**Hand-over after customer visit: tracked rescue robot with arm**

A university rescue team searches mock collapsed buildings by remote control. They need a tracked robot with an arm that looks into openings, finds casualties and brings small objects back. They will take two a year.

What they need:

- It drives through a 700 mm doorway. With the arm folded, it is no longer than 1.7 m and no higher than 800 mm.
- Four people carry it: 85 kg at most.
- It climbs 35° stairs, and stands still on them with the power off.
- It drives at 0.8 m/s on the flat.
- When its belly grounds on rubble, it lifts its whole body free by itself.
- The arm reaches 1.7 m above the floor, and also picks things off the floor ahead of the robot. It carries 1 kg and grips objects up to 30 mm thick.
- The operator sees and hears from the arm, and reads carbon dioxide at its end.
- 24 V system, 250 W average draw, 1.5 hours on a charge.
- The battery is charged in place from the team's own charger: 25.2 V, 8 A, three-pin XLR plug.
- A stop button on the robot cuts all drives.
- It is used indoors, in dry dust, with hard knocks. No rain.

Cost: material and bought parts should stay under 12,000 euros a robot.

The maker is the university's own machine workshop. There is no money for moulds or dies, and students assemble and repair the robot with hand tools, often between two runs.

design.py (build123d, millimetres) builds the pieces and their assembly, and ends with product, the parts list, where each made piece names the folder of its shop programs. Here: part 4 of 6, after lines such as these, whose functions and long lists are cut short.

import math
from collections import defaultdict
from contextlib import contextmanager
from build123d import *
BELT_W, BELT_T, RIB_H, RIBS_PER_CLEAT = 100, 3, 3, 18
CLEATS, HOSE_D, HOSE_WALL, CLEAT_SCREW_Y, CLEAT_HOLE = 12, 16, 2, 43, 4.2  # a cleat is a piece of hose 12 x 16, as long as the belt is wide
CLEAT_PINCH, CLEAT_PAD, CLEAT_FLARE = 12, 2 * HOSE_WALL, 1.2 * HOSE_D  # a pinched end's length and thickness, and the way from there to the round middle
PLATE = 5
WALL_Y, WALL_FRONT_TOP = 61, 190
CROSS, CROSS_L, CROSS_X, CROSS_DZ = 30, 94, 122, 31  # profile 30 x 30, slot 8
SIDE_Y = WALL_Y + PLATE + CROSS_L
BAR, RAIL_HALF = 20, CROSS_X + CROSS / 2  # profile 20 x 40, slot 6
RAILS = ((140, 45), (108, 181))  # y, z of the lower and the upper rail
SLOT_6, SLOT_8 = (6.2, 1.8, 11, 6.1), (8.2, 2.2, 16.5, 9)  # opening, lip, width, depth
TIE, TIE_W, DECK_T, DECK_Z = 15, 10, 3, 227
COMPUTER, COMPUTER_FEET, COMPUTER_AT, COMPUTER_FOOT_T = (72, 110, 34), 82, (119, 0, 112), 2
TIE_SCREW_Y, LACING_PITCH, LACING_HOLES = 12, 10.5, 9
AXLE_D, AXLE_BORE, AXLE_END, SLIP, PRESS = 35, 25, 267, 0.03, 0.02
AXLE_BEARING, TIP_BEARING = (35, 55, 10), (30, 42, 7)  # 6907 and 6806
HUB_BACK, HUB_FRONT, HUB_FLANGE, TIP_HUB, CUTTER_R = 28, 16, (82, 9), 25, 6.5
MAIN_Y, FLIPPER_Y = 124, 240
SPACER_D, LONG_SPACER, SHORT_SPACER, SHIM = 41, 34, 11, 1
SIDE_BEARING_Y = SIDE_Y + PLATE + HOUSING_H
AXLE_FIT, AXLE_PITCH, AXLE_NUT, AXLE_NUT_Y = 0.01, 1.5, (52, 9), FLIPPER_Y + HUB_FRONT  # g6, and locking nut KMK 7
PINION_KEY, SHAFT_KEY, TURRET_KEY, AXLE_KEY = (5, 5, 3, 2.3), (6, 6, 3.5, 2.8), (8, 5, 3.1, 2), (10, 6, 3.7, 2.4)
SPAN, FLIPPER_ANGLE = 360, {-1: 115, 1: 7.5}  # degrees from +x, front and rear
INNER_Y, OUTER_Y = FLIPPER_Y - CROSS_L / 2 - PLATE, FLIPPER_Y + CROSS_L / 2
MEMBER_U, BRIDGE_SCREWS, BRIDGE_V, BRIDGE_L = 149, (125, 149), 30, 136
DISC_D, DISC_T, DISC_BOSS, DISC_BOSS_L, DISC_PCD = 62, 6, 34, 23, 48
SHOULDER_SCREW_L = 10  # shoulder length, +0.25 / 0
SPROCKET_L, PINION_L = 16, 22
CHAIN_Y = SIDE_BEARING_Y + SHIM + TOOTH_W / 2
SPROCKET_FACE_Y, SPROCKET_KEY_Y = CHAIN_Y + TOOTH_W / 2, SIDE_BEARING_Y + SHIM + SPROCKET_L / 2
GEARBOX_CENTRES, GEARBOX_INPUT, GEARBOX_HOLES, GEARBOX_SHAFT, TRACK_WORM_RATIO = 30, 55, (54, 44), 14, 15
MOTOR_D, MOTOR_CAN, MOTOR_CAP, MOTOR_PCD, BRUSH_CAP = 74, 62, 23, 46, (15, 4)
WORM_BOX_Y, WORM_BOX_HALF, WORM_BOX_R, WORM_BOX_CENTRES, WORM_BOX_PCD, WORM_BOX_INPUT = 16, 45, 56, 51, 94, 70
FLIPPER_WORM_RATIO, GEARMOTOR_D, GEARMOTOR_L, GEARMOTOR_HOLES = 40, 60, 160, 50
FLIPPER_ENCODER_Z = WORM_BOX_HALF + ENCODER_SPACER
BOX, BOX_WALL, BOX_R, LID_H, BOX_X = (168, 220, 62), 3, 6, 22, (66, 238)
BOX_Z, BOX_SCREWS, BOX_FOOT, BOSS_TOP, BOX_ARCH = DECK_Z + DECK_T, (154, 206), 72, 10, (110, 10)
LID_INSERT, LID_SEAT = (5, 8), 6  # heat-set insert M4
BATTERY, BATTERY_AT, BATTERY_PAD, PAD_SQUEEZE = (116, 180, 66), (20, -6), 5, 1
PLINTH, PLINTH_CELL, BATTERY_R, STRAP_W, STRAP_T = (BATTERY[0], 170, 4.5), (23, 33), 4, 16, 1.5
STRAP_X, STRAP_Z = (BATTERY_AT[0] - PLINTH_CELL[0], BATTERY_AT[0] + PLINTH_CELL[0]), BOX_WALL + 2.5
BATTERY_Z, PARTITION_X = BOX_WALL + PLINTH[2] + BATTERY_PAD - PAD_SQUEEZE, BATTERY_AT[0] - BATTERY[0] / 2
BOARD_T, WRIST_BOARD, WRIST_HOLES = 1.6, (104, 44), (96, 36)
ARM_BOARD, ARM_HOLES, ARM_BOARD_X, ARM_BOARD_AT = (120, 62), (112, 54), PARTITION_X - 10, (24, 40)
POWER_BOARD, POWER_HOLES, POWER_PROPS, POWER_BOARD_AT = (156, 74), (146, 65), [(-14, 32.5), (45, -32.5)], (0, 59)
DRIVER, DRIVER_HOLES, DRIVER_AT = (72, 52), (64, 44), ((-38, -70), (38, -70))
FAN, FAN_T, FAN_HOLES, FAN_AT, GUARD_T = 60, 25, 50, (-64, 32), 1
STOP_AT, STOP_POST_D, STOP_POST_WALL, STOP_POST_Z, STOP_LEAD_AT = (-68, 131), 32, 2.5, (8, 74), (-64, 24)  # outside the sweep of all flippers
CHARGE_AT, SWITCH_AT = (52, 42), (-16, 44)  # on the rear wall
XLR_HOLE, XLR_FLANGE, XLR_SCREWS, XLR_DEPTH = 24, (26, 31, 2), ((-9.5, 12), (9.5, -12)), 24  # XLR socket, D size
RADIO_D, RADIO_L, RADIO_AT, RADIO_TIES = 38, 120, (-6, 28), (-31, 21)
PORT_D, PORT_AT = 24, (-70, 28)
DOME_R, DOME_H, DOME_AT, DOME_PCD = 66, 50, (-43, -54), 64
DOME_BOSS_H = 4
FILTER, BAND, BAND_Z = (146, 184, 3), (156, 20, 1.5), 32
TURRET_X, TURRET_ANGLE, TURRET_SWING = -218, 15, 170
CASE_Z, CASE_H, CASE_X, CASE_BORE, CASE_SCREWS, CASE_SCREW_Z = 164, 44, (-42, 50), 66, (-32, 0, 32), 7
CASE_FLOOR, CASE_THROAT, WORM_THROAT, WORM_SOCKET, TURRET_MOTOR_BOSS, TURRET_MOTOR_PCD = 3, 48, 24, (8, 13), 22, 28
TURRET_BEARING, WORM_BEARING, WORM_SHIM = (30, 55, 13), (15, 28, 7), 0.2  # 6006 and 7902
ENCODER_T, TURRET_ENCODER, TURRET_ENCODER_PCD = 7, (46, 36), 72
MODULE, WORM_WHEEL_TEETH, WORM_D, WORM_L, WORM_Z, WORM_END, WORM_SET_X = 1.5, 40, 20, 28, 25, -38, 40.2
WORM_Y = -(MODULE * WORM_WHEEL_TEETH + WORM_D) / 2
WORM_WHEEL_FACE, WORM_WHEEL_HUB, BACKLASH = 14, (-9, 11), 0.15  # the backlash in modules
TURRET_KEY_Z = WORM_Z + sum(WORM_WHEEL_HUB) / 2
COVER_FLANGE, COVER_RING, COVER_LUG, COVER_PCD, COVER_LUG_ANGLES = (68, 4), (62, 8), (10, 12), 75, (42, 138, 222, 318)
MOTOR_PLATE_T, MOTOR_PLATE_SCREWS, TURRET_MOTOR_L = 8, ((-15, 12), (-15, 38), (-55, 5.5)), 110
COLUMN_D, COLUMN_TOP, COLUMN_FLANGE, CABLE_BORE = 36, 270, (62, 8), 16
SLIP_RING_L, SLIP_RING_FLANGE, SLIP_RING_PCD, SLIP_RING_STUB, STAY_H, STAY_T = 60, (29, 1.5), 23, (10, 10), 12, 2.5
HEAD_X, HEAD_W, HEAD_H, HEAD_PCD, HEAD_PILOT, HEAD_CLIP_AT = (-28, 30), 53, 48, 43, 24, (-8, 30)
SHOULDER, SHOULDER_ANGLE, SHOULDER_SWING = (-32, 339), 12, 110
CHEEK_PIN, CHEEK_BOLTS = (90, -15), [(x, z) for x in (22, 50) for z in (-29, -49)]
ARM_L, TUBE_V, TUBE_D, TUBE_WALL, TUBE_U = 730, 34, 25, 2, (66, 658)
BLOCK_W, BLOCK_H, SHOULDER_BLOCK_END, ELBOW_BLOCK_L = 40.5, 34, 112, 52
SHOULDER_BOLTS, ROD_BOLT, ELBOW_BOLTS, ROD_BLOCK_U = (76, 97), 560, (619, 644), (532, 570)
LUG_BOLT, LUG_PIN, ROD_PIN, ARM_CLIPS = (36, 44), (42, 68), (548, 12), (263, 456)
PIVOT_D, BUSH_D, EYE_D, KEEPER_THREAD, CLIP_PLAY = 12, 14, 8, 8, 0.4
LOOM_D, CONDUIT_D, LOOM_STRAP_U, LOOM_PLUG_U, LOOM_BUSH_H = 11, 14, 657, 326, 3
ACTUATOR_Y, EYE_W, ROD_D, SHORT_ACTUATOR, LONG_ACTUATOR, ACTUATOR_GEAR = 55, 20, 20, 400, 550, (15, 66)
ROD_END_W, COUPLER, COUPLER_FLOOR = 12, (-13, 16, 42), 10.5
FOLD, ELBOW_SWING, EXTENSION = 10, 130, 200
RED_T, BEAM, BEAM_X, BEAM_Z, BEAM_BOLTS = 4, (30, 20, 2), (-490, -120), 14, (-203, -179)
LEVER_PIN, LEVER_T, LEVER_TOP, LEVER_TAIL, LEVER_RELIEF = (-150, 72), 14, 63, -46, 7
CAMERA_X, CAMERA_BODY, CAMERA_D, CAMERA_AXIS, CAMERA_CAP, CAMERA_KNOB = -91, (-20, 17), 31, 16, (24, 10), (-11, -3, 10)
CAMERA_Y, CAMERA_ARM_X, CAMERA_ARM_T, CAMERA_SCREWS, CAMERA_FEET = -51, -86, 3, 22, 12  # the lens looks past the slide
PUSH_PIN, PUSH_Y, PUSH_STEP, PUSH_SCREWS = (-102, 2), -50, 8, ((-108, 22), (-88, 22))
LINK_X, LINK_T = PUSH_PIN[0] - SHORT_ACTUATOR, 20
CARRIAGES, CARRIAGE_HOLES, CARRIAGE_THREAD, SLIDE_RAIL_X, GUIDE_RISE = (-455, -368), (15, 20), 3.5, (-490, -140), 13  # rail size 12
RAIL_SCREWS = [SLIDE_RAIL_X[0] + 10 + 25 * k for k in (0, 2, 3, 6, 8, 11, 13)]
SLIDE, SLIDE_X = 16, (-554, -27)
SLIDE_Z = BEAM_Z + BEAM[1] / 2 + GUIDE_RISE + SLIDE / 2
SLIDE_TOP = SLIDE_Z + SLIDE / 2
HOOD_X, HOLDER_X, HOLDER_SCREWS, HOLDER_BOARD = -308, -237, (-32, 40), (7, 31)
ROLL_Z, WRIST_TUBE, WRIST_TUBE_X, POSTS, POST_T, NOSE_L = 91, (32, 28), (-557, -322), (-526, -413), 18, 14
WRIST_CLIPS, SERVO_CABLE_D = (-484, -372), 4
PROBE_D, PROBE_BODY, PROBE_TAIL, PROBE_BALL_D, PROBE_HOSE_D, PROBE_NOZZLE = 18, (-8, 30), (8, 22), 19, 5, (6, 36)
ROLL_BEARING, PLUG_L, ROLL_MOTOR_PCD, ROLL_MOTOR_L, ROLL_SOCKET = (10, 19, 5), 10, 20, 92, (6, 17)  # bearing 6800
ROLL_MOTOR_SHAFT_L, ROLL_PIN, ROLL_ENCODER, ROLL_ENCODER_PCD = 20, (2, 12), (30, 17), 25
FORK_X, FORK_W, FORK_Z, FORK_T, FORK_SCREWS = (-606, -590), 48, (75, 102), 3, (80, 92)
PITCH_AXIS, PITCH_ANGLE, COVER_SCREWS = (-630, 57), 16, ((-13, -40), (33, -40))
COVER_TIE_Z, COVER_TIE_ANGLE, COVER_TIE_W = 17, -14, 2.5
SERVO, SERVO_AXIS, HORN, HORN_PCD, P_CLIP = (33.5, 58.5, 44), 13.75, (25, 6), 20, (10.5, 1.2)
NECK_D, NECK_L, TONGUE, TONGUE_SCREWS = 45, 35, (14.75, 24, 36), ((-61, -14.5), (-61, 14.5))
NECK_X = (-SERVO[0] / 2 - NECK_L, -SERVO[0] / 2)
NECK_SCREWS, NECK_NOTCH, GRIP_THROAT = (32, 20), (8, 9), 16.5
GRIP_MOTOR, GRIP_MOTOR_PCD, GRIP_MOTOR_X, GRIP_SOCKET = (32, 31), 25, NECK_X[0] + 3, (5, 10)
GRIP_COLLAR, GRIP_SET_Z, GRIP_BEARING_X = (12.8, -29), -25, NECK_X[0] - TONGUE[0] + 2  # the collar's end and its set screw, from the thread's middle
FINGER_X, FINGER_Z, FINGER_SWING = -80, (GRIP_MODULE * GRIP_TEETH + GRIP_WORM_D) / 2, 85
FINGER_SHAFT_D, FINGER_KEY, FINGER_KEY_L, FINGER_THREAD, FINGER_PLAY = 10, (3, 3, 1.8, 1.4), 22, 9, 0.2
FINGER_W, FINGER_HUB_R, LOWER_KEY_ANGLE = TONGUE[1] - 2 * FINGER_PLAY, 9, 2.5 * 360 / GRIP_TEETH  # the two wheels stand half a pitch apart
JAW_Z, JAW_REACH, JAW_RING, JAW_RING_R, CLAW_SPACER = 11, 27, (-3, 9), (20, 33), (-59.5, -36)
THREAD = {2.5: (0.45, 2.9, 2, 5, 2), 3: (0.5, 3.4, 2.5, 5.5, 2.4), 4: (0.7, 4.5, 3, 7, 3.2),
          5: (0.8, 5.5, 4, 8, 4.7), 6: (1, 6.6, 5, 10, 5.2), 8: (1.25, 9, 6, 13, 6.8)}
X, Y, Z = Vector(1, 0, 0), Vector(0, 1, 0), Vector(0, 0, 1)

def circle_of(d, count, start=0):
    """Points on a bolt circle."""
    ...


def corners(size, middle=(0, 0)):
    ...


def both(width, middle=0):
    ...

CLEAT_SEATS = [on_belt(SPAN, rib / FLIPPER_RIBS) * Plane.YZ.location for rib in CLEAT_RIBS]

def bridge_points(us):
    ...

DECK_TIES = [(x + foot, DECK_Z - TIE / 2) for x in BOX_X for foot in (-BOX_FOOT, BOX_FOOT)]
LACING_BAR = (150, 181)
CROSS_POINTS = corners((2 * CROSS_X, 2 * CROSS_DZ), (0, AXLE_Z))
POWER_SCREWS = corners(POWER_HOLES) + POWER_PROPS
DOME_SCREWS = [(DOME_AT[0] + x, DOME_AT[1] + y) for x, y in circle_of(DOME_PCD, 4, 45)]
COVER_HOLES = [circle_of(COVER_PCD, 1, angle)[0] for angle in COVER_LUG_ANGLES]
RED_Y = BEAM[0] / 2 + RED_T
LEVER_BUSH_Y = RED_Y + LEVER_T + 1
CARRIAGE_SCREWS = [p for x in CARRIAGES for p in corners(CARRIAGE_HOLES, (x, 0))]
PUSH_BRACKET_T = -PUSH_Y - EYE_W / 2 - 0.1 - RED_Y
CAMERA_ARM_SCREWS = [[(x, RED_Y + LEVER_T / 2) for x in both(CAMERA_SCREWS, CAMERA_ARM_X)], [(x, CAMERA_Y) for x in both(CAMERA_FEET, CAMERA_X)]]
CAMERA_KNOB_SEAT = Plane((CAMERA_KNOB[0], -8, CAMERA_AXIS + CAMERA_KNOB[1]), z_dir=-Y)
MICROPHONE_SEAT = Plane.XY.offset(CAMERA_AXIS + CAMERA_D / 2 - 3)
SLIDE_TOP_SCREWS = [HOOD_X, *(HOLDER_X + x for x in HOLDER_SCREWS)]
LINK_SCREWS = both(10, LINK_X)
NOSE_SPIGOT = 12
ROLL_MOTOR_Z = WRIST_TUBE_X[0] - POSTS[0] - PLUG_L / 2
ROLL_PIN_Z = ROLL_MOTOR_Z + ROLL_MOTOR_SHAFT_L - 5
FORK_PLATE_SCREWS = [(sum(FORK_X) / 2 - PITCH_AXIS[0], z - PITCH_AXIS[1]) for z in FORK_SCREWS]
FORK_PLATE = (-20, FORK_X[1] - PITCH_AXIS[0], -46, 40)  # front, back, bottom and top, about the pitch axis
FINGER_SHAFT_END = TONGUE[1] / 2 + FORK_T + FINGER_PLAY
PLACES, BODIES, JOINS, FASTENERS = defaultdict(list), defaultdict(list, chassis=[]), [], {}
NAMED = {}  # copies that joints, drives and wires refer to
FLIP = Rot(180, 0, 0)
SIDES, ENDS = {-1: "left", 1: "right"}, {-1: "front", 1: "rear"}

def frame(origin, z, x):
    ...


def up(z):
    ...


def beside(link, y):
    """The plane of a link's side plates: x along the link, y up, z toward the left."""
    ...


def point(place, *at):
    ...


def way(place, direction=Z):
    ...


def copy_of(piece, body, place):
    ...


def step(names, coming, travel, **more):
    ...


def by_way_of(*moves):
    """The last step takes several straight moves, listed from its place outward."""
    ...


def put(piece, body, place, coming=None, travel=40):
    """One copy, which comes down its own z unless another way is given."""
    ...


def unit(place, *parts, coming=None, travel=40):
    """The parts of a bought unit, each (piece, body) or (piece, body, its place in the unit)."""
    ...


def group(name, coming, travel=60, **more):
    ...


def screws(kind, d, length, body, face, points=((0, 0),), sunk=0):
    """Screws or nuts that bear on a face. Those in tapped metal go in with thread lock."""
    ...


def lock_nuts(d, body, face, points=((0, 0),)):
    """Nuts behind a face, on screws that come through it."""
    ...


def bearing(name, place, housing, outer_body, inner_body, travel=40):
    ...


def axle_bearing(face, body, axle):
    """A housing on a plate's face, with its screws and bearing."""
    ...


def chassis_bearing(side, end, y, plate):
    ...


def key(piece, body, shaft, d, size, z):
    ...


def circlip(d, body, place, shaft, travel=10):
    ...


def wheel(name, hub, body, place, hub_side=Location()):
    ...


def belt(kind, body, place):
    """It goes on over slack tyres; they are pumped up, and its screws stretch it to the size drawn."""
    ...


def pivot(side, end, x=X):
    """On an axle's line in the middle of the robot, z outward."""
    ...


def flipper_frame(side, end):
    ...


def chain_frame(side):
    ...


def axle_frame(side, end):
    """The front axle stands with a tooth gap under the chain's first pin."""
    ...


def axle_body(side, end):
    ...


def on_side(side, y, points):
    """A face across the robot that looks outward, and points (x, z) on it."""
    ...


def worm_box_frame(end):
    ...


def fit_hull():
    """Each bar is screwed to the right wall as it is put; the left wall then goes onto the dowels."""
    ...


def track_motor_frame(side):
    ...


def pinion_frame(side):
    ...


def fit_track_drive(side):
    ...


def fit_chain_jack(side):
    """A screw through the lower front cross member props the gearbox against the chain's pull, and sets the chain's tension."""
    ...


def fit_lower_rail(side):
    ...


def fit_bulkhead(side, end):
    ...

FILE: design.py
def fit_main_track(side):
    name, out = SIDES[side], side * Y
    fit_track_drive(side)
    fit_lower_rail(side)
    step([copy_of("Chassis rail", "chassis", frame((0, side * y, z), X, Z)) for y, z in RAILS[1:]], Z, 40)
    for end in ENDS:
        fit_bulkhead(side, end)
    fit_chain_jack(side)
    for end in ENDS:
        axle, body = axle_frame(side, end), axle_body(side, end)
        put("Long spacer", body, axle * up(MAIN_Y - HUB_FRONT - LONG_SPACER), travel=200)
        key("Key", body, axle, AXLE_D, AXLE_KEY, MAIN_Y)
        with group(f"{body} main wheel", out, 180):
            wheel((side, end, "main"), "Wheel hub", body, axle * up(MAIN_Y), FLIP)
        put("Short spacer", body, axle * up(MAIN_Y + HUB_BACK), travel=120)
        with group(f"{body} side plate", out, 120):
            plate = put("Side plate" if end < 0 else "Rear side plate", "chassis", pivot(side, end, -end * X) * up(SIDE_Y))
            chassis_bearing(side, end, SIDE_Y, plate)
    screws("Button screw", 8, 20, "chassis", *on_side(side, SIDE_Y + PLATE, CROSS_POINTS))
    NAMED[name, "belt"] = belt("Main", "chassis", pivot(side, -1) * up(MAIN_Y))
    axle, body, pinion = axle_frame(side, -1), axle_body(side, -1), pinion_frame(side)
    put("Axle shim", body, axle * up(SIDE_BEARING_Y), travel=100)
    key("Short key", body, axle, AXLE_D, AXLE_KEY, SPROCKET_KEY_Y)
    large = put("Axle sprocket", body, axle * up(CHAIN_Y), out, 110)
    key("Pinion key", f"{name} pinion", pinion, GEARBOX_SHAFT, PINION_KEY, SPROCKET_FACE_Y - PINION_L / 2)
    small = put("Drive sprocket", f"{name} pinion", pinion * up(CHAIN_Y) * FLIP, out)
    screws("Set screw", 5, 8, f"{name} pinion", pinion * frame((0, -GEARBOX_SHAFT / 2 - 8, CHAIN_Y - PINION_L / 2), -Y, X))
    NAMED[name, "chain"] = small, large, put("Chain", "chassis", chain_frame(side) * up(CHAIN_Y), "wound")  # closed by a clip link
    put("Rear spacer", axle_body(side, 1), axle_frame(side, 1) * up(SIDE_BEARING_Y), travel=110)
    put("Axle shim", body, axle * up(SIDE_BEARING_Y + SHIM + SPROCKET_L), travel=90)


def fit_bridge(name, body, flipper, face, sense):
    """Two bridge bars behind a pair of plates; sense is the way out of the plates, along the flipper's z."""
    us = (*BRIDGE_SCREWS, *(SPAN - u for u in BRIDGE_SCREWS))
    for v in (-BRIDGE_V, BRIDGE_V):
        with group(f"{name} bar {'A' if v < 0 else 'B'}", way(flipper, Y * v), 30):
            put("Bridge bar", body, flipper * frame((SPAN / 2, v, face - sense * BAR), X, Y))
            step([copy_of("Slot nut M4", body, flipper * frame((u, v, face - sense * SLOT_6[1]), sense * Z, X)) for u in us], way(flipper, X), BRIDGE_L)
    screws("Button screw", 4, 10, body, flipper * frame((0, 0, face + sense * PLATE), sense * Z, X), bridge_points(us))


def fit_flipper(side, end):
    name, body, driven, out = f"{SIDES[side]} {ENDS[end]}", f"{ENDS[end]} flippers", axle_body(side, end), side * Y
    flipper, axle = flipper_frame(side, end), axle_frame(side, end)
    members, tip = [(MEMBER_U, 0), (SPAN - MEMBER_U, 0)], flipper * Pos(SPAN, 0, FLIPPER_Y)

    def tip_plate(y):
        return flipper * frame((SPAN, 0, y + (PLATE if side > 0 else 0)), -side * Z, -X)

    with group(f"{name} inner frame", out, 130):
        put("Inner pivot plate", body, flipper * up(INNER_Y))
        axle_bearing(flipper * up(INNER_Y + PLATE), body, driven)
        put("Tip plate", body, tip_plate(INNER_Y))
        fit_bridge(f"{name} inner", body, flipper, INNER_Y + PLATE, -1)
        put("Cross member", body, flipper * Pos(MEMBER_U, 0, INNER_Y + PLATE), travel=50)
        with group(f"{name} jack screw", way(flipper, X), 30):
            screws("Hex bolt", 8, 50, body, flipper * frame((SPAN - MEMBER_U - CROSS / 2 - 5.3, 0, FLIPPER_Y), X, Y))
            screws("Nut", 8, 0, body, flipper * frame((MEMBER_U + CROSS / 2 + THREAD[8][4], 0, FLIPPER_Y), -X, Y))
        put("Cross member", body, flipper * Pos(SPAN - MEMBER_U, 0, INNER_Y + PLATE), way(flipper, X), 60)
        screws("Button screw", 8, 20, body, flipper * up(INNER_Y) * FLIP, members)
    put("Short spacer", driven, axle * up(FLIPPER_Y - HUB_BACK - SHORT_SPACER), travel=70)
    key("Key", driven, axle, AXLE_D, AXLE_KEY, FLIPPER_Y - 10)
    with group(f"{name} pivot wheel", out, 110):
        wheel((side, end, "pivot"), "Wheel hub", driven, axle * up(FLIPPER_Y))
    put("Axle nut", driven, axle * up(AXLE_NUT_Y), travel=60)  # 80 N m, which clamps the inner rings with 12 kN
    with group(f"{name} tip wheel", out, 110):
        hub = wheel((side, end, "tip"), "Tip hub", f"{name} tip wheel", tip)
        for place in (tip, tip * FLIP):
            bearing("Tip bearing", place * up(TIP_HUB - TIP_BEARING[2]), hub, f"{name} tip wheel", body)
        put("Tip axle", body, tip, -out, 90)
        put("Tip spacer", body, tip * up(TIP_HUB))
    outside = flipper * up(OUTER_Y + PLATE)
    with group(f"{name} outer frame", out, 70):
        put("Pivot plate", body, flipper * up(OUTER_Y))
        put("Flipper hub", body, outside)
        step([copy_of("Fitted screw", body, outside * Pos(*at, DISC_T - SHOULDER_SCREW_L)) for at in circle_of(DISC_PCD, 6)], out, 22)
        step([copy_of("Washer M5", body, flipper * Pos(*at, OUTER_Y - 1)) for at in circle_of(DISC_PCD, 6)], -out, 20)
        lock_nuts(5, body, flipper * up(OUTER_Y - 1), circle_of(DISC_PCD, 6))
        put("Tip plate", body, tip_plate(OUTER_Y))
        fit_bridge(f"{name} outer", body, flipper, OUTER_Y, 1)
    screws("Button screw", 8, 20, body, outside, members)
    for place in (tip, tip * FLIP):
        put("Tip cap", body, place * up(CROSS_L / 2 + PLATE), travel=12)  # 6 N m, one against the other
    put("Shaft washer", body, outside * up(DISC_T))
    screws("Lock nut", 8, 0, body, outside * up(DISC_T + 2))  # set like a bearing nut, to take up the end play
    track = flipper * up(FLIPPER_Y) * Rot(180 * (side == end), 0, 0)  # the splice lies underneath
    NAMED[side, end, "belt"] = belt("Flipper", body, track)
    pair = [(0, y) for y in both(2 * CLEAT_SCREW_Y)]
    for seat in CLEAT_SEATS:
        put("Cleat", body, track * seat, travel=10)
        screws("Button screw", 4, 20, body, track * seat * up(CLEAT_PAD), pair)
        step([copy_of("Flange nut M4", body, track * seat * Pos(*at, -BELT_T) * FLIP) for at in pair], way(track * seat, -Z), 16)


# The arm's frames; all but ROLL, WORM and HEAD_CLIP have x along the link and z up
CASE = Pos(TURRET_X, 0, CASE_Z)
SLIP_RING = CASE * up(-ENCODER_T)
TURRET = Pos(TURRET_X, 0) * Rot(0, 0, TURRET_ANGLE)
CHEEK = TURRET * Pos(SHOULDER[0], 0, SHOULDER[1])
UPPER = CHEEK * Rot(0, -SHOULDER_ANGLE, 0)
FORE = UPPER * Pos(ARM_L, 0, TUBE_V) * Rot(0, FOLD, 0)
ROLL = FORE * frame((WRIST_TUBE_X[0], 0, ROLL_Z), -X, Z)
WRIST = FORE * Pos(PITCH_AXIS[0], 0, PITCH_AXIS[1])
HAND = WRIST * Rot(0, -PITCH_ANGLE, 0)
WORM = CASE * frame((0, WORM_Y, WORM_Z), X, -Y) * Rot(0, 0, 180 - TURRET_ANGLE * WORM_WHEEL_TEETH)
HEAD_CLIP = TURRET * up(COLUMN_TOP) * frame((HEAD_X[1], *HEAD_CLIP_AT), X, -Y)
ACROSS = Vector(way(TURRET, Y))


def strut(rear, front, motor_side):
    """An actuator's frame, from its rear pin toward its front pin."""
    along = (Vector(front) - Vector(rear)).normalized()
    return frame(rear, along.cross(ACROSS) * motor_side, along)


SHOULDER_PINS = point(CHEEK, CHEEK_PIN[0], -ACTUATOR_Y, CHEEK_PIN[1]), point(UPPER, ROD_PIN[0], -ACTUATOR_Y, ROD_PIN[1])
ELBOW_PINS = point(FORE, LEVER_PIN[0], ACTUATOR_Y, LEVER_PIN[1]), point(UPPER, LUG_PIN[0], ACTUATOR_Y, LUG_PIN[1])
SHOULDER_STRUT, ELBOW_STRUT = strut(*SHOULDER_PINS, 1), strut(*ELBOW_PINS, 1)
PUSH_STRUT = FORE * frame((PUSH_PIN[0], PUSH_Y, PUSH_PIN[1]), Z, -X)
ELBOW_ROD_OUT = math.dist(*ELBOW_PINS) - LONG_ACTUATOR


def fit_turret():
    spindle = CASE * Rot(0, 0, TURRET_ANGLE)
    plate = CASE * frame((CASE_X[1], 0, 0), X, Y)
    motor = CASE * frame((CASE_X[1] + MOTOR_PLATE_T, WORM_Y, WORM_Z), -X, Y)
    with group("turret gearbox", Z, 60):
        housing = put("Turret housing", "chassis", CASE)
        bearing("Turret bearing", CASE * up(CASE_FLOOR), housing, "chassis", "turret")
        inner = bearing("Worm bearing", WORM * up(WORM_END), housing, "chassis", "turret worm", 90)
        with group("turret spindle", Z, 60):
            put("Turret spindle", "turret", spindle)
            with group("turret cover", -Z, 60):
                cover = put("Turret cover", "chassis", CASE * up(CASE_H))
                bearing("Turret bearing", CASE * up(WORM_Z + WORM_WHEEL_HUB[1] + TURRET_BEARING[2]) * FLIP, cover, "chassis", "turret")
            key("Turret key", "turret", spindle, TURRET_BEARING[0], TURRET_KEY, TURRET_KEY_Z)
            put("Worm wheel", "turret", spindle * up(WORM_Z), -Z)
        screws("Hex bolt", 4, 20, "chassis", CASE * up(CASE_H + COVER_LUG[1]), COVER_HOLES)
        circlip(30, "turret", spindle * up(2.9) * FLIP, "Turret spindle-1", 15)
        rotor = unit(CASE * FLIP, ("Turret encoder", "chassis"), ("Turret encoder rotor", "turret"))[1]
        JOINS.append([rotor, "Turret spindle-1", "glue"])  # retaining compound
        unit(SLIP_RING, ("Slip ring body", "turret", Rot(0, 0, TURRET_ANGLE)), ("Slip ring stub", "chassis"), coming=-Z, travel=SLIP_RING_L + 5)
        screws("Button screw", 3, 6, "turret", spindle * up(-ENCODER_T - SLIP_RING_FLANGE[1]) * FLIP, circle_of(SLIP_RING_PCD, 2, 90))
        JOINS.append([put("Slip ring stay", "chassis", CASE * FLIP * up(2)), "Slip ring stub-1", "glue"])  # soft silicone, so that it doesn't rattle on its flat
        screws("Button screw", 3, 20, "chassis", CASE * FLIP * up(2 + STAY_H), circle_of(TURRET_ENCODER_PCD, 2, 90))
        with group("worm shaft", X, 92, lead=math.pi * MODULE, at=point(WORM)):  # the housing is packed with worm gear grease
            worm = put("Worm", "turret worm", WORM)
            screws("Set screw", 4, 5, "turret worm", WORM * frame((8, 0, WORM_SET_X), X, Z))  # left slack until the motor is in
            rings = unit(WORM * up(CASE_X[1] - WORM_SHIM - WORM_BEARING[2]), ("Worm bearing outer ring", "chassis"), ("Worm bearing inner ring", "turret worm"))
            JOINS.extend([ring, worm, "press"] for ring in (inner, rings[1]))
        put("Worm shim", "chassis", WORM * up(CASE_X[1] - WORM_SHIM), travel=10)  # picked to take the play out of the two bearings
        with group("turret motor", X, 30):
            unit(Location(), ("Turret motor", "chassis", motor), ("Turret motor shaft", "turret worm", WORM * up(CASE_X[1] + MOTOR_PLATE_T) * FLIP))
            put("Motor plate", "chassis", plate, -X)
            screws("Cap screw", 3, 10, "chassis", motor * up(MOTOR_PLATE_T - 3.5), circle_of(TURRET_MOTOR_PCD, 4, 45))
        screws("Cap screw", 4, 16, "chassis", plate * up(MOTOR_PLATE_T), MOTOR_PLATE_SCREWS)
        screws("Button screw", 4, 8, "chassis", CASE * up(CASE_H), [(WORM_SET_X, WORM_Y)])  # shuts the hole once the set screw is tight
        put("Turret head", "turret", TURRET * up(COLUMN_TOP))
        screws("Cap screw", 5, 55, "turret", TURRET * up(COLUMN_TOP + HEAD_H), circle_of(HEAD_PCD, 4))
        JOINS.append([put("Loom bush", "turret", TURRET * up(COLUMN_TOP + HEAD_H)), "Turret head-1", "press"])
        put("P clip", "turret", HEAD_CLIP)
        screws("Button screw", 4, 8, "turret", HEAD_CLIP * up(2 * P_CLIP[1]))
        for side in SIDES:
            put("Turret cheek", "turret", beside(CHEEK, side * (HEAD_W + PLATE) / 2 + PLATE / 2), ACROSS * side)
            face, points = on_side(side, HEAD_W / 2 + PLATE, CHEEK_BOLTS)
            screws("Button screw", 6, 16, "turret", CHEEK * face, points)
    for side in SIDES:
        screws("Cap screw", 6, 16, "chassis", *on_side(side, WALL_Y + PLATE, [(TURRET_X + x, CASE_Z + CASE_SCREW_Z) for x in CASE_SCREWS]))


def through_bolts(length, body, link, half, points):
    screws("Button screw", 6, length, body, beside(link, -half), points)
    lock_nuts(6, body, beside(link, half), points)


def pin(piece, body, place, half):
    circlip(12, body, place * up(-half - CLIP_PLAY) * FLIP, put(piece, body, place, travel=2 * half + 8))


def eye_keeper(washer, body, place, eye, middle=ACTUATOR_Y):
    put(washer, body, place * up(middle + eye / 2 + 0.2))
    screws("Button screw", 4, 8, body, place * up(middle + eye / 2 + 1.7))


def bushed_plates(piece, body, link, half, thick):
    for side in SIDES:
        plate = put(piece, body, beside(link, side * (half + thick / 2) + thick / 2), ACROSS * side)
        JOINS.append([put("Pivot bush", body, link * on_side(side, half + thick, [])[0]), plate, "press"])


def actuator(kind, place, closed, fixed, moving, out=0, **how):
    return unit(place, (f"{kind} actuator housing", fixed), (f"{kind} actuator rod", moving, Pos(out, 0)), (f"{kind} actuator cap", fixed, Pos(closed - 32, 0)), **how)


ROD_PIN_PLACE = beside(UPPER, 0) * Pos(*ROD_PIN)
LUG_PIN_PLACE = beside(UPPER, 0) * Pos(*LUG_PIN) * FLIP


def fit_upper_arm():
    body, along, half = "upper arm", Vector(way(UPPER, X)), BLOCK_W / 2
    tube = UPPER * frame((0, 0, TUBE_V), X, Z)
    with group("upper arm", Z, 80):
        arm = put("Arm tube", body, UPPER * up(TUBE_V))
        for u in ARM_CLIPS:
            JOINS.append([put("Loom clip", body, tube * up(u) * Rot(0, 0, 180), travel=TUBE_U[1] - u + 10), arm, "clamp"])
        put("Rod block", body, tube, travel=130)
        through_bolts(50, body, UPPER, half, [(ROD_BOLT, TUBE_V)])
        put("Elbow block", body, tube, travel=60)
        JOINS.append([put("Tube cap", body, tube * up(TUBE_U[1]), travel=12), arm, "press"])
        put("Shoulder block", body, beside(UPPER, 0), -along, 50)
        pin("Rod end pin", body, ROD_PIN_PLACE, half)
        pin("Lug pin", body, LUG_PIN_PLACE, half)
        bushed_plates("Shoulder bracket", body, UPPER, half, PLATE)
        for side in SIDES:
            put("Elbow cheek", body, beside(UPPER, side * (half + PLATE / 2) + PLATE / 2) * Pos(ARM_L, TUBE_V), ACROSS * side)
        through_bolts(60, body, UPPER, half + PLATE, [(u, TUBE_V) for u in SHOULDER_BOLTS + ELBOW_BOLTS] + [LUG_BOLT])
        JOINS.append([put("Loom strap", body, tube * up(LOOM_STRAP_U) * Rot(0, 0, 180), "tied"), "Elbow block-1", "tie"])
    pin("Shoulder pin", "turret", beside(CHEEK, 0), HEAD_W / 2 + PLATE)
    JOINS.append(["Shoulder pin-1", "Turret cheek-1", "press"])
    anchor = beside(CHEEK, 0) * Pos(*CHEEK_PIN)
    pin("Anchor pin", "turret", anchor, HEAD_W / 2 + PLATE)
    with group("shoulder actuator", -ACROSS, 25):
        NAMED["shoulder"] = actuator("Short", SHOULDER_STRUT, SHORT_ACTUATOR, "shoulder cylinder", "shoulder rod")
        coupler = SHOULDER_STRUT * frame((SHORT_ACTUATOR, 0, 0), X, Y)
        put("Rod coupler", "shoulder rod", coupler)
        JOINS.append([put("Coupler pin", "shoulder rod", coupler * frame((13, 0, 0), -X, Z)), "Rod coupler-1", "press"])
        with group("rod end", way(coupler), 30):
            put("Rod end", "shoulder rod", beside(SHOULDER_STRUT, 0) * Pos(math.dist(*SHOULDER_PINS), 0))
            screws("Nut", 8, 0, "shoulder rod", coupler * up(COUPLER[2] + THREAD[8][4]) * FLIP, sunk=15)
    eye_keeper("Brass washer", "turret", anchor, EYE_W)
    eye_keeper("Eye washer", body, ROD_PIN_PLACE, ROD_END_W)


CAMERA = FORE * Pos(CAMERA_X, CAMERA_Y, LEVER_TOP + CAMERA_ARM_T)
PUSH_EYE = beside(FORE, PUSH_Y) * Pos(*PUSH_PIN)
LEVER_EYE = beside(FORE, ACTUATOR_Y) * Pos(*LEVER_PIN) * FLIP
HOLDER = FORE * Pos(HOLDER_X, 0, SLIDE_TOP)
SLIDE_BOARD = beside(HOLDER, HOLDER_BOARD[0]) * Pos(0, HOLDER_BOARD[1])


def fit_forearm():
    body, top = "forearm", BEAM_Z + BEAM[1] / 2
    with group("forearm", Z, 80):
        put("Forearm beam", body, FORE * up(BEAM_Z))
        for x in BEAM_BOLTS:
            put("Beam sleeve", body, beside(FORE, BEAM[0] / 2) * Pos(x, BEAM_Z))
        bushed_plates("Forearm bracket", body, FORE, BEAM[0] / 2, RED_T)
        put("Bracket spacer", body, FORE * Pos((PUSH_SCREWS[0][0] + PUSH_SCREWS[1][0]) / 2, 0, PUSH_SCREWS[0][1]))
        with group("elbow lever", ACROSS, 30):  # its screws are tightened with a 12 mm bar through the three bushes
            lever = put("Elbow lever", body, FORE * frame((0, RED_Y, 0), Y, X))
            JOINS.append([put("Eye pin", body, LEVER_EYE, -ACROSS, 50), lever, "press"])
            JOINS.append([put("Pivot bush", body, FORE * frame((0, RED_Y + LEVER_T, 0), Y, X)), lever, "press"])
        screws("Button screw", 6, 50, body, beside(FORE, -RED_Y), [(x, BEAM_Z) for x in BEAM_BOLTS])
        with group("push bracket", -ACROSS, 30):
            bracket = put("Push bracket", body, beside(FORE, -RED_Y))
            JOINS.append([put("Eye pin", body, PUSH_EYE, ACROSS, 45), bracket, "press"])
        screws("Cap screw", 5, 70, body, beside(FORE, -RED_Y - PUSH_BRACKET_T), PUSH_SCREWS)
        with group("slide", way(FORE), 40):
            fit_slide()
        screws("Cap screw", 3, 5, body, FORE * up(top - BEAM[2]) * FLIP, CARRIAGE_SCREWS)
        with group("extension actuator", -ACROSS, 30):
            NAMED["extension"] = actuator("Light", PUSH_STRUT, SHORT_ACTUATOR, body, "slide")
            put("Push link", "slide", FORE * frame((LINK_X, 0, 0), X, Y), way(FORE, -X))
            screws("Hex bolt", 8, 45, "slide", beside(FORE, PUSH_Y - 16), [(LINK_X, PUSH_PIN[1])])
            lock_nuts(8, "slide", beside(FORE, PUSH_Y + 16), [(LINK_X, PUSH_PIN[1])])
        eye_keeper("Eye washer", body, PUSH_EYE, EYE_W, 0)
        screws("Cap screw", 5, 25, "slide", FORE * frame((0, SLIDE / 2, SLIDE_Z), Y, X), [(x, 0) for x in LINK_SCREWS])
        with group("camera", way(FORE), 30):
            put("Camera arm", body, FORE * up(LEVER_TOP))
            unit(CAMERA, ("Camera", body), ("Camera lens", body, frame((CAMERA_BODY[0], 0, CAMERA_AXIS), -X, Z)), ("Camera cap", body, frame((CAMERA_BODY[1], 0, CAMERA_AXIS), X, Z)),
                 ("Camera knob", body, CAMERA_KNOB_SEAT.location), ("Microphone", body, MICROPHONE_SEAT.location))
            screws("Button screw", 4, 10, body, FORE * up(LEVER_TOP) * FLIP, [(x, -y) for x, y in CAMERA_ARM_SCREWS[1]])
        screws("Button screw", 4, 10, body, FORE * up(LEVER_TOP + CAMERA_ARM_T), CAMERA_ARM_SCREWS[0])
    pin("Elbow pin", "upper arm", beside(FORE, 0), LEVER_BUSH_Y)
    JOINS.append(["Elbow pin-1", "Elbow cheek-1", "press"])
    NAMED["elbow"] = actuator("Long", ELBOW_STRUT, LONG_ACTUATOR, "elbow cylinder", "elbow rod", ELBOW_ROD_OUT, coming=ACROSS)
    eye_keeper("Eye washer", body, LEVER_EYE, EYE_W, 0)
    eye_keeper("Eye washer", "upper arm", LUG_PIN_PLACE, EYE_W)


def on_roll(x):
    return ROLL * up(WRIST_TUBE_X[0] - x)


ROLL_MOTOR = ROLL * up(ROLL_MOTOR_Z)
PROBE = on_roll(WRIST_CLIPS[0]) * Pos((WRIST_TUBE[0] + PROBE_D) / 2 + 2, 0)


def fit_slide():
    body, forward, under = "slide", Vector(way(ROLL)), FORE * up(SLIDE_Z - SLIDE / 2) * FLIP
    tube = put("Wrist tube", body, FORE * up(ROLL_Z))
    put("Tube plug", body, on_roll(POSTS[1]), -forward, 100)
    clip = put("Probe clip", body, on_roll(WRIST_CLIPS[0]), travel=85)
    for x, sense in zip(POSTS, (1, -1)):
        put("Tube post", body, FORE * frame((x, 0, ROLL_Z), X, Y), forward * sense, 105)
    JOINS.extend([[clip, tube, "clamp"], [put("Cable clip", body, on_roll(WRIST_CLIPS[1]), -forward, 60), tube, "clamp"]])
    with group("roll drive", forward, 135):
        unit(ROLL_MOTOR, ("Roll motor", body), ("Roll motor shaft", "fork"))
        put("Tube plug", body, on_roll(POSTS[0]))
        screws("Cap screw", 3, 16, body, ROLL_MOTOR * up(PLUG_L), circle_of(ROLL_MOTOR_PCD, 4, 45))
        put("Roll shaft", "fork", ROLL)
        JOINS.append([put("Roll pin", "fork", ROLL * frame((-ROLL_PIN[1] / 2, 0, ROLL_PIN_Z), X, Z), travel=16), "Roll shaft-1", "press"])
    with group("wrist nose", forward, 65):
        nose = put("Wrist nose", body, ROLL)
        for place in (ROLL * up(NOSE_L - ROLL_BEARING[2]), ROLL * up(ROLL_BEARING[2] - NOSE_SPIGOT) * FLIP):
            bearing("Roll bearing", place, nose, body, "fork")
    for sense in (-1, 1):
        screws("Button screw", 3, 6, body, ROLL * frame((sense * WRIST_TUBE[0] / 2, 0, -4), sense * X, Z))
    circlip(10, "fork", ROLL * up(NOSE_L + 0.1), "Roll shaft-1", 40)
    rotor = unit(ROLL * up(NOSE_L), ("Roll encoder", body), ("Roll encoder rotor", "fork", up(2)))[1]
    JOINS.append([rotor, "Roll shaft-1", "glue"])  # retaining compound
    screws("Cap screw", 2.5, 12, body, ROLL * up(NOSE_L + ENCODER_T), circle_of(ROLL_ENCODER_PCD, 2, 90))
    JOINS.append([unit(PROBE, *[(f"Gas probe{part}", body) for part in ("", " collar", " hose", " nozzle")], travel=90)[0], clip, "clamp"])
    put("Cable hood", body, FORE * Pos(HOOD_X, 0, SLIDE_TOP), -forward, 20)
    put("Slide bar", body, FORE * up(SLIDE_Z), way(under))
    screws("Countersunk screw", 4, 45, body, under, [(x, 0) for x in POSTS])
    put("Board holder", body, HOLDER)
    screws("Button screw", 4, 10, body, FORE * up(SLIDE_TOP + 3), [(x, 0) for x in SLIDE_TOP_SCREWS])
    put("Wrist board", body, SLIDE_BOARD)
    screws("Tapping screw", 2.9, 9.5, body, SLIDE_BOARD * up(BOARD_T), corners(WRIST_HOLES))
    unit(under, ("Slide rail", body), *[("Rail carriage", "forearm", Pos(x, 0)) for x in CARRIAGES])
    screws("Cap screw", 3, 10, body, under * up(3.5), [(x, 0) for x in RAIL_SCREWS])


GRIP_WORM = HAND * frame((FINGER_X, 0, 0), -X, -Z)
GRIP_MOTOR_PLACE = GRIP_WORM * up(FINGER_X - GRIP_MOTOR_X)
FINGER_PLACES = {1: HAND * frame((FINGER_X, 0, FINGER_Z), Y, -X), -1: HAND * frame((FINGER_X, 0, -FINGER_Z), Y, -X) * Rot(0, 0, -LOWER_KEY_ANGLE)}


def fit_gripper_drive():
    neck, rearward = put("Neck", "hand", HAND * frame((0, 0, 0), X, Y)), way(HAND, X)
    bearing("Roll bearing", GRIP_WORM * up(FINGER_X - GRIP_BEARING_X) * FLIP, neck, "hand", "gripper worm", 55)
    with group("gripper motor", rearward, 75):
        unit(GRIP_MOTOR_PLACE, ("Gripper motor", "hand"), ("Gripper motor shaft", "gripper worm"))
        put("Gripper worm", "gripper worm", GRIP_WORM, travel=15)  # greased
        screws("Set screw", 3, 4, "gripper worm", GRIP_WORM * frame((GRIP_SOCKET[0] / 2 + 3, 0, GRIP_SET_Z), X, Z))
    screws("Button screw", 3, 25, "hand", GRIP_WORM * up(FINGER_X - NECK_X[0] + TONGUE[0]), circle_of(GRIP_MOTOR_PCD, 4, 45))
    unit(beside(HAND, 0), ("Pitch servo", "hand"), ("Pitch servo horn", "fork"), ("Pitch servo idler", "fork", FLIP), coming=rearward)
    screws("Cap screw", 3, 40, "hand", HAND * frame((NECK_X[0], 0, 0), -X, Y), corners(NECK_SCREWS))

def fit_claw():
    gap = TONGUE[1] / 2
    for sense, name in ((1, "Upper"), (-1, "Lower")):
        body, place = f"{name.lower()} finger", FINGER_PLACES[sense]
        with group(body, way(HAND, sense * Z), 50):
            put("Finger shaft", body, place)
            key("Finger key", body, place, FINGER_SHAFT_D, FINGER_KEY, 0)
            put("Finger wheel", body, place, travel=25)
            plates = [put(f"{name} finger", body, place * up(side * (FINGER_W - PLATE) / 2 - PLATE / 2), ACROSS * side, 12) for side in SIDES]
            pad = put("Finger pad", body, HAND * frame((FINGER_X - JAW_REACH + 0.5, 0, JAW_Z + 0.1 * sense), X, sense * Y), way(HAND, -X), 15)
            JOINS.extend([pad, plate, "glue"] for plate in plates)
    put("Claw spacer", "hand", beside(HAND, gap) * Pos(*CLAW_SPACER), way(HAND, -Z), 15)
    for side in SIDES:
        put("Claw plate", "hand", beside(HAND, side * (gap + FORK_T / 2) + FORK_T / 2), ACROSS * side, 10)
        face, points = on_side(side, gap + FORK_T, [*TONGUE_SCREWS, CLAW_SPACER])
        screws("Button screw", 3, 10, "hand", HAND * face, points)  # tightened with the worm's backlash shared between the two wheels
        end = FINGER_PLACES[-1] * frame((0, 0, side * FINGER_SHAFT_END), side * Z, X)
        put("Finger washer", "lower finger", end, travel=10)
        screws("Cap screw", 4, 8, "lower finger", end * up(1))


def fit_hand():
    put("Fork block", "fork", FORE * frame((sum(FORK_X) / 2, 0, ROLL_Z), X, Y), way(ROLL), 20)
    put("P clip", "fork", FORK_TOP)
    screws("Hex bolt", 4, 25, "fork", FORK_TOP * up(2 * P_CLIP[1]))
    with group("hand", way(HAND, -X), 40):
        fit_gripper_drive()
        fit_claw()
    for side in SIDES:
        put("Fork plate", "fork", beside(WRIST, side * (FORK_W + FORK_T) / 2 + FORK_T / 2), ACROSS * side)
        face = WRIST * on_side(side, FORK_W / 2 + FORK_T, [])[0]
        screws("Button screw", 4, 10, "fork", face, on_side(side, 0, FORK_PLATE_SCREWS)[1])
        screws("Button screw", 3, 8, "fork", face, on_side(side, 0, circle_of(HORN_PCD, 4, PITCH_ANGLE))[1])
        put("Wrist cover" if side < 0 else "Wrist cable cover", "fork", WRIST * frame((sum(FORK_PLATE[:2]) / 2, side * (FORK_W / 2 + FORK_T), 0), side * Y, -side * X))
        screws("Button screw", 3, 5, "fork", face * up(1.6), on_side(side, 0, COVER_SCREWS)[1])
    around = beside(WRIST, -FORK_W / 2 - FORK_T - 4.3) * Pos(sum(FORK_PLATE[:2]) / 2, COVER_TIE_Z) * Rot(0, 0, COVER_TIE_ANGLE)
    JOINS.append([put("Cover tie", "fork", around, "tied"), "Wrist cover-1", "tie"])


FORK_TOP = FORE * frame((sum(FORK_X) / 2, 0, FORK_Z[1]), Z, Y)
FRONT_BOX, REAR_BOX = [Pos(x, 0, BOX_Z) for x in BOX_X]
RADIO = FRONT_BOX * frame((RADIO_AT[0], -(BOX[1] + RADIO_D) / 2, RADIO_AT[1]), -X, Z)
ARM_BOARD_PLACE = FRONT_BOX * frame((ARM_BOARD_X, *ARM_BOARD_AT), -X, -Y)
FAN_PLACE = REAR_BOX * frame((BOX[0] / 2, *FAN_AT), X, Y)
CHARGE, SWITCH = [REAR_BOX * frame((BOX[0] / 2, *at), X, Y) for at in (CHARGE_AT, SWITCH_AT)]
STOP, PACK = FRONT_BOX * Pos(*STOP_AT, STOP_POST_Z[1]), FRONT_BOX * Pos(*BATTERY_AT, BATTERY_Z)
LID_SCREWS = ((FRONT_BOX, corners(BOX_SCREWS)[1:]), (REAR_BOX, corners(BOX_SCREWS)))  # the dome covers one corner


def fit_boxes():
    put("Deck", "chassis", up(DECK_Z))
    with group("front box", Z):
        put("Front box", "chassis", FRONT_BOX)
        unit(STOP, ("Stop button body", "chassis"), ("Stop button head", "chassis"))
        put("Stop button nut", "chassis", STOP * up(-BOX_WALL) * FLIP, travel=70)
    put("Grommet", "chassis", FRONT_BOX * frame((-BOX[0] / 2, *PORT_AT), -X, Z), travel=8)
    put("Rear box", "chassis", REAR_BOX)
    for box, (place, points) in zip(("Front box-1", "Rear box-1"), LID_SCREWS):
        JOINS.extend([insert, box, "press"] for insert in step([copy_of("Lid insert", "chassis", place * Pos(*at, BOX[2])) for at in points], Z, 10))
    screws("Button screw", 4, 20, "chassis", up(BOX_Z + BOX_WALL), [(x, y) for x, _ in DECK_TIES for y in both(2 * TIE_SCREW_Y)])
    put("Arm board", "chassis", ARM_BOARD_PLACE)
    by_way_of(-5 * X, 80 * Z)
    screws("Tapping screw", 2.9, 9.5, "chassis", ARM_BOARD_PLACE * up(BOARD_T), corners(ARM_HOLES))
    for piece, at, points, thick in (("Power board", POWER_BOARD_AT, POWER_SCREWS, BOARD_T), *(("Motor driver", at, corners(DRIVER_HOLES), 2) for at in DRIVER_AT)):
        put(piece, "chassis", REAR_BOX * Pos(*at, BOSS_TOP), travel=60)
        screws("Tapping screw", 2.9, 9.5, "chassis", REAR_BOX * Pos(*at, BOSS_TOP + thick), points)
    unit(FAN_PLACE, ("Fan frame", "chassis"), ("Fan rotor", "fan"))
    put("Fan guard", "chassis", FAN_PLACE * up(FAN_T))
    screws("Tapping screw", 3.5, 35, "chassis", FAN_PLACE * up(FAN_T + GUARD_T), corners((FAN_HOLES,) * 2))
    put("Charge socket", "chassis", CHARGE, travel=30)
    screws("Tapping screw", 2.9, 9.5, "chassis", CHARGE * up(XLR_FLANGE[2]), XLR_SCREWS)
    put("Main switch", "chassis", SWITCH, -X, 26)
    put("Main switch nut", "chassis", SWITCH, travel=24)
    JOINS.append([put("Post cap", "chassis", FRONT_BOX * Pos(*STOP_AT, STOP_POST_Z[0]) * FLIP, travel=11), "Front box-1", "press"])
    JOINS.append([put("Battery pad", "chassis", FRONT_BOX * Pos(*BATTERY_AT, BOX_WALL + PLINTH[2]), travel=80), "Front box-1", "glue"])
    JOINS.append([put("Battery side pad", "chassis", FRONT_BOX * frame((BOX[0] / 2 - BOX_WALL, BATTERY_AT[1], (BOX[2] + BATTERY_Z) / 2), -X, Y), Z, 60), "Front box-1", "glue"])
    pack = put("Battery", "chassis", PACK, travel=80)
    for x in STRAP_X:
        strap = put("Battery strap", "chassis", FRONT_BOX * Pos(x, BATTERY_AT[1], STRAP_Z), "tied")
        JOINS.extend([[strap, pack, "tie"], [strap, "Front box-1", "tie"]])
    unit(RADIO, ("Radio", "chassis", FLIP), ("Radio gland", "chassis", up(RADIO_L / 2)), ("Radio antenna stub", "chassis", FLIP * up(RADIO_L / 2)), coming=-Y)
    for x in RADIO_TIES:
        tie = put("Radio tie", "chassis", RADIO * up(-x), "tied")
        JOINS.extend([[tie, "Radio-1", "tie"], [tie, "Front box-1", "tie"]])
    JOINS.append([put("Hook tape", "chassis", beside(REAR_BOX, -BOX[1] / 2) * Pos(0, BAND_Z)), "Rear box-1", "glue"])


def fit_lids():
    front, rear = FRONT_BOX * up(BOX[2]), REAR_BOX * up(BOX[2])
    with group("front lid", Z):
        put("Front lid", "chassis", front)
        JOINS.append([put("Antenna", "chassis", front * Pos(*DOME_AT, LID_H)), "Front lid-1", "glue"])
        put("Dome", "chassis", front * Pos(*DOME_AT, LID_H))
        screws("Tapping screw", 2.9, 9.5, "chassis", front * up(LID_H - BOX_WALL + DOME_BOSS_H) * FLIP, [(x, -y) for x, y in DOME_SCREWS])
    by_way_of(-10 * Y, 18 * Z, -230 * Y)  # under the folded arm and over the pack
    with group("rear lid", Z, 30):
        put("Rear lid", "chassis", rear)
        JOINS.append([put("Filter mat", "chassis", rear * up(LID_H - BOX_WALL) * FLIP), "Rear lid-1", "glue"])
    for box, points in LID_SCREWS:
        screws("Button screw", 4, 12, "chassis", box * up(BOX[2] + LID_SEAT), points, LID_H)


def fit_robot():
    fit_hull()
    fit_turret()
    for side in SIDES:
        fit_main_track(side)
        for end in ENDS:
            fit_flipper(side, end)
    fit_boxes()
    fit_upper_arm()
    fit_forearm()
    fit_hand()
    fit_lids()


def copies(piece, shape):
    return [place * shape for place in PLACES[piece]]


def made(piece, material="aluminium 6061-T6", finish="aluminium", **more):
    return piece, {"folder": piece.lower().replace(" ", "_"), "material": material, "finish": finish, **more}


def bought(name, *parts):
    """The pieces of a bought unit, each (piece, material, finish, grams) and perhaps more words."""
    return [(piece, {"bought": name, "material": material, "finish": finish, "grams": grams, **(more[0] if more else {})})
            for piece, material, finish, grams, *more in parts]


def threads(d, depth, points, along=-Z, male=False, pitch=1):
    return [{"male": male, "d": d, "pitch": THREAD[d][0] if d in THREAD else pitch, "from": list(p), "to": list(Vector(p) + along * depth)} for p in points]


# ======================================================================== Wiring
# Rails, all from one 22.2 V 24 Ah pack that is charged in place; all loads together take 72 A:
#   VBAT   the pack's two leads, which share its current, each behind a 40 A fuse. VMAIN is that behind the main switch.
#   VCHARGER  the charge socket, 25.2 V 8 A, joined to VBAT by a 10 A fuse. The charger's plug grounds INHIBIT, which keeps the drives off.
#   VMOT   behind the 100 A contactor K1, which closes after a precharge. The watchdog reads VMOT and COIL, and reports a stuck contact on the bus.
#   VTRACK 50 A fuse and VFLIP 25 A fuse on VMOT: the two motor drivers, set to 21 A for each track and 9 A for each flipper pair, half as much again for 5 s.
#   VARM   10 A fuse and a transistor on VMOT: arm board; from there VWRIST, behind a 3 A fuse, goes through the loom to the wrist board and the hand.
#   VLOG   3 A fuse on VMAIN: computer and fan. The computer feeds the radio (PoE) and the camera (12 V).
#   COIL   VLOG behind the stop button: K1's coil and the two brake coils, each switched again by the watchdog. Without it the brakes close.
#   ENABLE 5 V while COIL and the watchdog are both on: the drivers' enable inputs and VARM's transistor, which stop all drives even if K1 welds.
#   +5V    made on each board and driver, for its encoders, potentiometers and probe.
# Loads, their drivers and cables:
#   track motors (21 A) and their encoders      motor driver 1, harnesses "Left track" and "Right track"
#   track brakes (0.3 A)                        power board J4 and J8, in the same harnesses
#   flipper motors (9 A), flipper encoders      motor driver 2, "Front flippers" and "Rear flippers"
#   turret motor (2 A), turret encoder          arm board J3, "Turret motor"
#   three actuators (2.5, 2.5, 1 A) and pots    arm board J4 to J6, "Hull loom", slip ring, "Turret loom", "Arm loom"
#   camera and microphone                       computer, through the same three looms
#   roll motor, roll encoder, gas probe         wrist board J3, J5 and J4, a harness each
#   pitch servo (1.4 A), gripper motor (0.5 A)  wrist board J2, "Servos", and on through the servo, "Gripper"
#   stop button, main switch, fan, charger      power board J13, J3 with J15, J10 and J16
# One RS-485 pair at 115 kbit/s runs from the power board, which biases and ends it, to the wrist board, which ends it; computer and drivers hang on short stubs.

def end_on(copy, by, place, at, out, row=None, **more):
    return {"on": copy, "by": by, "at": point(place, *at), "out": way(place, out), **({"row": way(place, row)} if row else {}), **more}


def socket(board, ref):
    return {"board": f"{board} board-1", "ref": ref, "keyed": "label"}


def hold(kind, copy, place, at, along):
    return {kind: copy, "at": point(place, *at), "along": way(place, along)}


def cores(a, b, wires, first_a=1, first_b=1):
    """Wires (net, size and colour, amps) from pin to pin in turn."""
    return [[net, f"{a}.{first_a + k}", f"{b}.{first_b + k}", size, amps] for k, (net, size, amps) in enumerate(wires)]


def lead(name, a, b, wires, *route, after="Hook tape-1", cover="twisted", **holds):
    """A harness with two ends."""
    return {"name": name, "after": after, "ends": {"a": a, "b": b}, "holds": holds, "runs": [{"via": ["a", *route, "b"], "cover": cover}], "wires": cores("a", "b", wires)}


def strands(amps, **colours):
    return [(net.replace("V5", "+5V"), colour, amps) for net, colour in colours.items()]


def gauge(awg, amps, **colours):
    return [(net, f"AWG{awg} silicone {colour}", amps) for net, colour, amps in strands(amps, **colours)]


def cable(kind, a, b, d, inside, first_a=1, first_b=1):
    """A cable whose cores are (net, colour, amps), from pin to pin in turn."""
    return {"kind": f"{len(inside)}x{kind}", "d": d, "from": a, "to": b,
            "cores": [[net, str(first_a + k), str(first_b + k), colour, amps] for k, (net, colour, amps) in enumerate(inside)]}


MULTICORE_D = {(2, 0.25): 3.6, (3, 0.08): 3, (4, 0.08): 3.3, (4, 0.34): 4.3, (5, 0.14): 3.9, (5, 0.25): 4.4, (6, 0.14): 4.1}  # by cores and mm2


def multicore(a, b, mm2, inside, first_a=1, first_b=1):
    return cable(f"{mm2} twisted PTFE robot cable", a, b, MULTICORE_D[len(inside), mm2], inside, first_a, first_b)


def cable_lead(name, a, b, mm2, inside, *route, after="Hook tape-1", **holds):
    """A harness that is one cable."""
    return {"name": name, "after": after, "ends": {"a": a, "b": b}, "holds": holds, "runs": [["a", *route, "b"]], "cables": [multicore("a", "b", mm2, inside)]}


def motor_cores(name, amps, *signals):
    power = strands(amps, **{f"{name}_M1": "red", f"{name}_M2": "black"})
    return [power[0], *strands(0.05, GND="blue", **{f"{name}_{s}": c for s, c in zip(signals, ("white", "yellow"))}, V5="orange"), power[1]]


def bus(awg, amps, pair):
    return gauge(awg, amps, VARM="red", GND="black") + gauge(pair, 0.05, BUS_A="white", BUS_B="grey")


DRIVERS = [REAR_BOX * Pos(*at, BOSS_TOP) for at in DRIVER_AT]


def terminals(driver, pair):
    return end_on(f"Motor driver-{driver + 1}", "ferrule", DRIVERS[driver], (16 * pair, DRIVER[1] / 2, 8), Y, X, pitch=8)


def driver_socket(driver, place, pins):
    return end_on(f"Motor driver-{driver + 1}", f"JST XH {pins}", DRIVERS[driver], (16 * place, -20.5, 9), Z, X, keyed="label")


def computer_port(by, y, end=-1):
    return end_on("Computer-1", by, Pos(COMPUTER_AT), (end * COMPUTER[0] / 2, y, 18), end * X, Y)


def taped(copy, place, at, along):
    return {"by": "tape", **hold("on", copy, place, at, along)}


def in_p_clip(number, place):
    return hold("by", f"P clip-{number}", place, (P_CLIP[0], 0, SERVO_CABLE_D / 2 + P_CLIP[1]), Y)


def on_bar(gap, d):
    """A bundle tied to the lacing bar; the gaps between its holes count from the left."""
    x, z = LACING_BAR
    return hold("tie", "Lacing bar-1", Pos(x, LACING_PITCH * (gap - LACING_HOLES / 2), z), (0, 0, (TIE + d) / 2), X)


def over_driver(driver, place):
    """The way of a signal lead from the floor opening over a driver's heat sink; at the rear one it keeps ahead of the main switch."""
    rise = 5 * place - 26 if driver else 16 * place
    return [point(DRIVERS[driver], *at) for at in ((rise, 60, 25), (rise, 22, 42), (16 * place, -10, 40))]


def hull_wiring():
    for side, name in SIDES.items():
        motor, inward, x = Pos(track_motor_frame(side).position), Vector(0, -side, 1).normalized(), DRIVERS[0].position.X + 14 * side
        power = gauge(12, 21, **{f"{name.upper()}_M1": "red", f"{name.upper()}_M2": "black"})
        encoder = strands(0.05, V5="orange", **{f"{name.upper()}_A": "white", f"{name.upper()}_B": "yellow"}, GND="blue")
        gap, to_power, to_signal, to_brake = (1, 115, 235, 205) if side < 0 else (8, 135, 245, 210)
        yield {"name": f"{name.title()} track", "after": "Hook tape-1",
               "ends": {"motor": end_on(NAMED[name, "motor"][3], "lead", motor, X * (MOTOR_CAN + MOTOR_CAP + 5) + inward * MOTOR_D / 2, inward),
                        "power": terminals(0, side), "signal": driver_socket(0, side, 4), "brake": socket("Power", "J4" if side < 0 else "J8")},
               "holds": {"bar": on_bar(gap, 10.6)},
               "runs": [{"via": ["motor", 112, "bar"], "cover": "sleeve"}, ["bar", to_power, [x, -8, 226], "power"],
                        ["bar", to_signal, [x, 1, 226], *over_driver(0, side), "signal"],
                        ["bar", to_brake, point(REAR_BOX, 10, 10 * side, -22), point(REAR_BOX, 46 + 3 * side, 10, 0), point(REAR_BOX, 52 + 4 * side, 18, 30), "brake"]],
               "wires": cores("motor", "power", power),
               "cables": [multicore("motor", "signal", 0.08, encoder, 3), multicore("motor", "brake", 0.25, strands(0.3, COIL="brown", BRAKE_LOW="violet"), 7)]}
    for end, name in ENDS.items():
        box, net, x = worm_box_frame(end), name.upper(), DRIVERS[1].position.X + 14 * end
        gap, rise = (3, [[8, -28, 103], [20, -30, 180]]) if end < 0 else (2, [[30, -29, 103], [32, -40, 180]])
        lengths = (293, 175, 341, 270) if end < 0 else (273, 205, 326, 300)
        yield {"name": f"{name.title()} flippers", "after": "Hook tape-1",
               "ends": {"motor": end_on(NAMED[name, "motor"][0], "lead", box, (WORM_BOX_INPUT + GEARMOTOR_L, -WORM_BOX_CENTRES, 0), X, Z),
                        "encoder": end_on(NAMED[name, "encoder"], "lead", box, (27, 0, FLIPPER_ENCODER_Z + 8), X, Y),
                        "power": terminals(1, end), "signal": driver_socket(1, end, 3)},
               "holds": {"bar": on_bar(gap, 7), "tape": taped(NAMED[name, "motor"][0], box, (170, -WORM_BOX_CENTRES, 30.1), X)},
               "runs": [{"via": ["motor", lengths[0], [12, -end * WORM_BOX_Y, 103], [25, -28 - 8 * end, 180], "bar", lengths[1], [x - 25, -8, 200], [x, -8, 226], "power"], "cover": "sleeve"},
                        ["encoder", 165, "tape", lengths[2], *rise, "bar", lengths[3], point(REAR_BOX, 10 + 5 * end, 3, -8), *over_driver(1, end), "signal"]],
               "wires": cores("motor", "power", gauge(16, 9, **{f"{net}_M1": "red", f"{net}_M2": "black"})),
               "cables": [multicore("encoder", "signal", 0.08, strands(0.05, V5="orange", **{f"{net}_ANGLE": "white"}, GND="blue"))]}
    x, z = DECK_TIES[0]
    plus, *encoder, minus = motor_cores("TURRET", 2, "POT")
    yield {"name": "Turret motor", "after": "Hook tape-1",
           "ends": {"motor": end_on("Turret motor-1", "lead", CASE, (CASE_X[1] + MOTOR_PLATE_T + TURRET_MOTOR_L, WORM_Y, WORM_Z), X, Y),
                    "encoder": end_on("Turret encoder-1", "lead", CASE * Rot(0, 0, -45), (TURRET_ENCODER[0] / 2, 0, -ENCODER_T / 2), X, Y), "board": socket("Arm", "J3")},
           "holds": {"can": taped("Turret motor-1", CASE, (110, WORM_Y, WORM_Z - 19.3), X), "tape": taped(NAMED[x, z], Pos(x, 0, z), (0, -24, -TIE / 2 - 2.2), X)},
           "runs": [["encoder", 110, "can", 150, "tape"], ["motor", 55, "tape", 86, point(FRONT_BOX, -56, -23, 0), point(FRONT_BOX, -72, -22, 25), "board"]],
           "wires": [[net, f"motor.{k}", f"board.{pin}", f"AWG22 silicone {colour}", amps] for k, pin, (net, colour, amps) in ((1, 1, plus), (2, 5, minus))],
           "cables": [multicore("encoder", "board", 0.08, encoder, 1, 2)]}
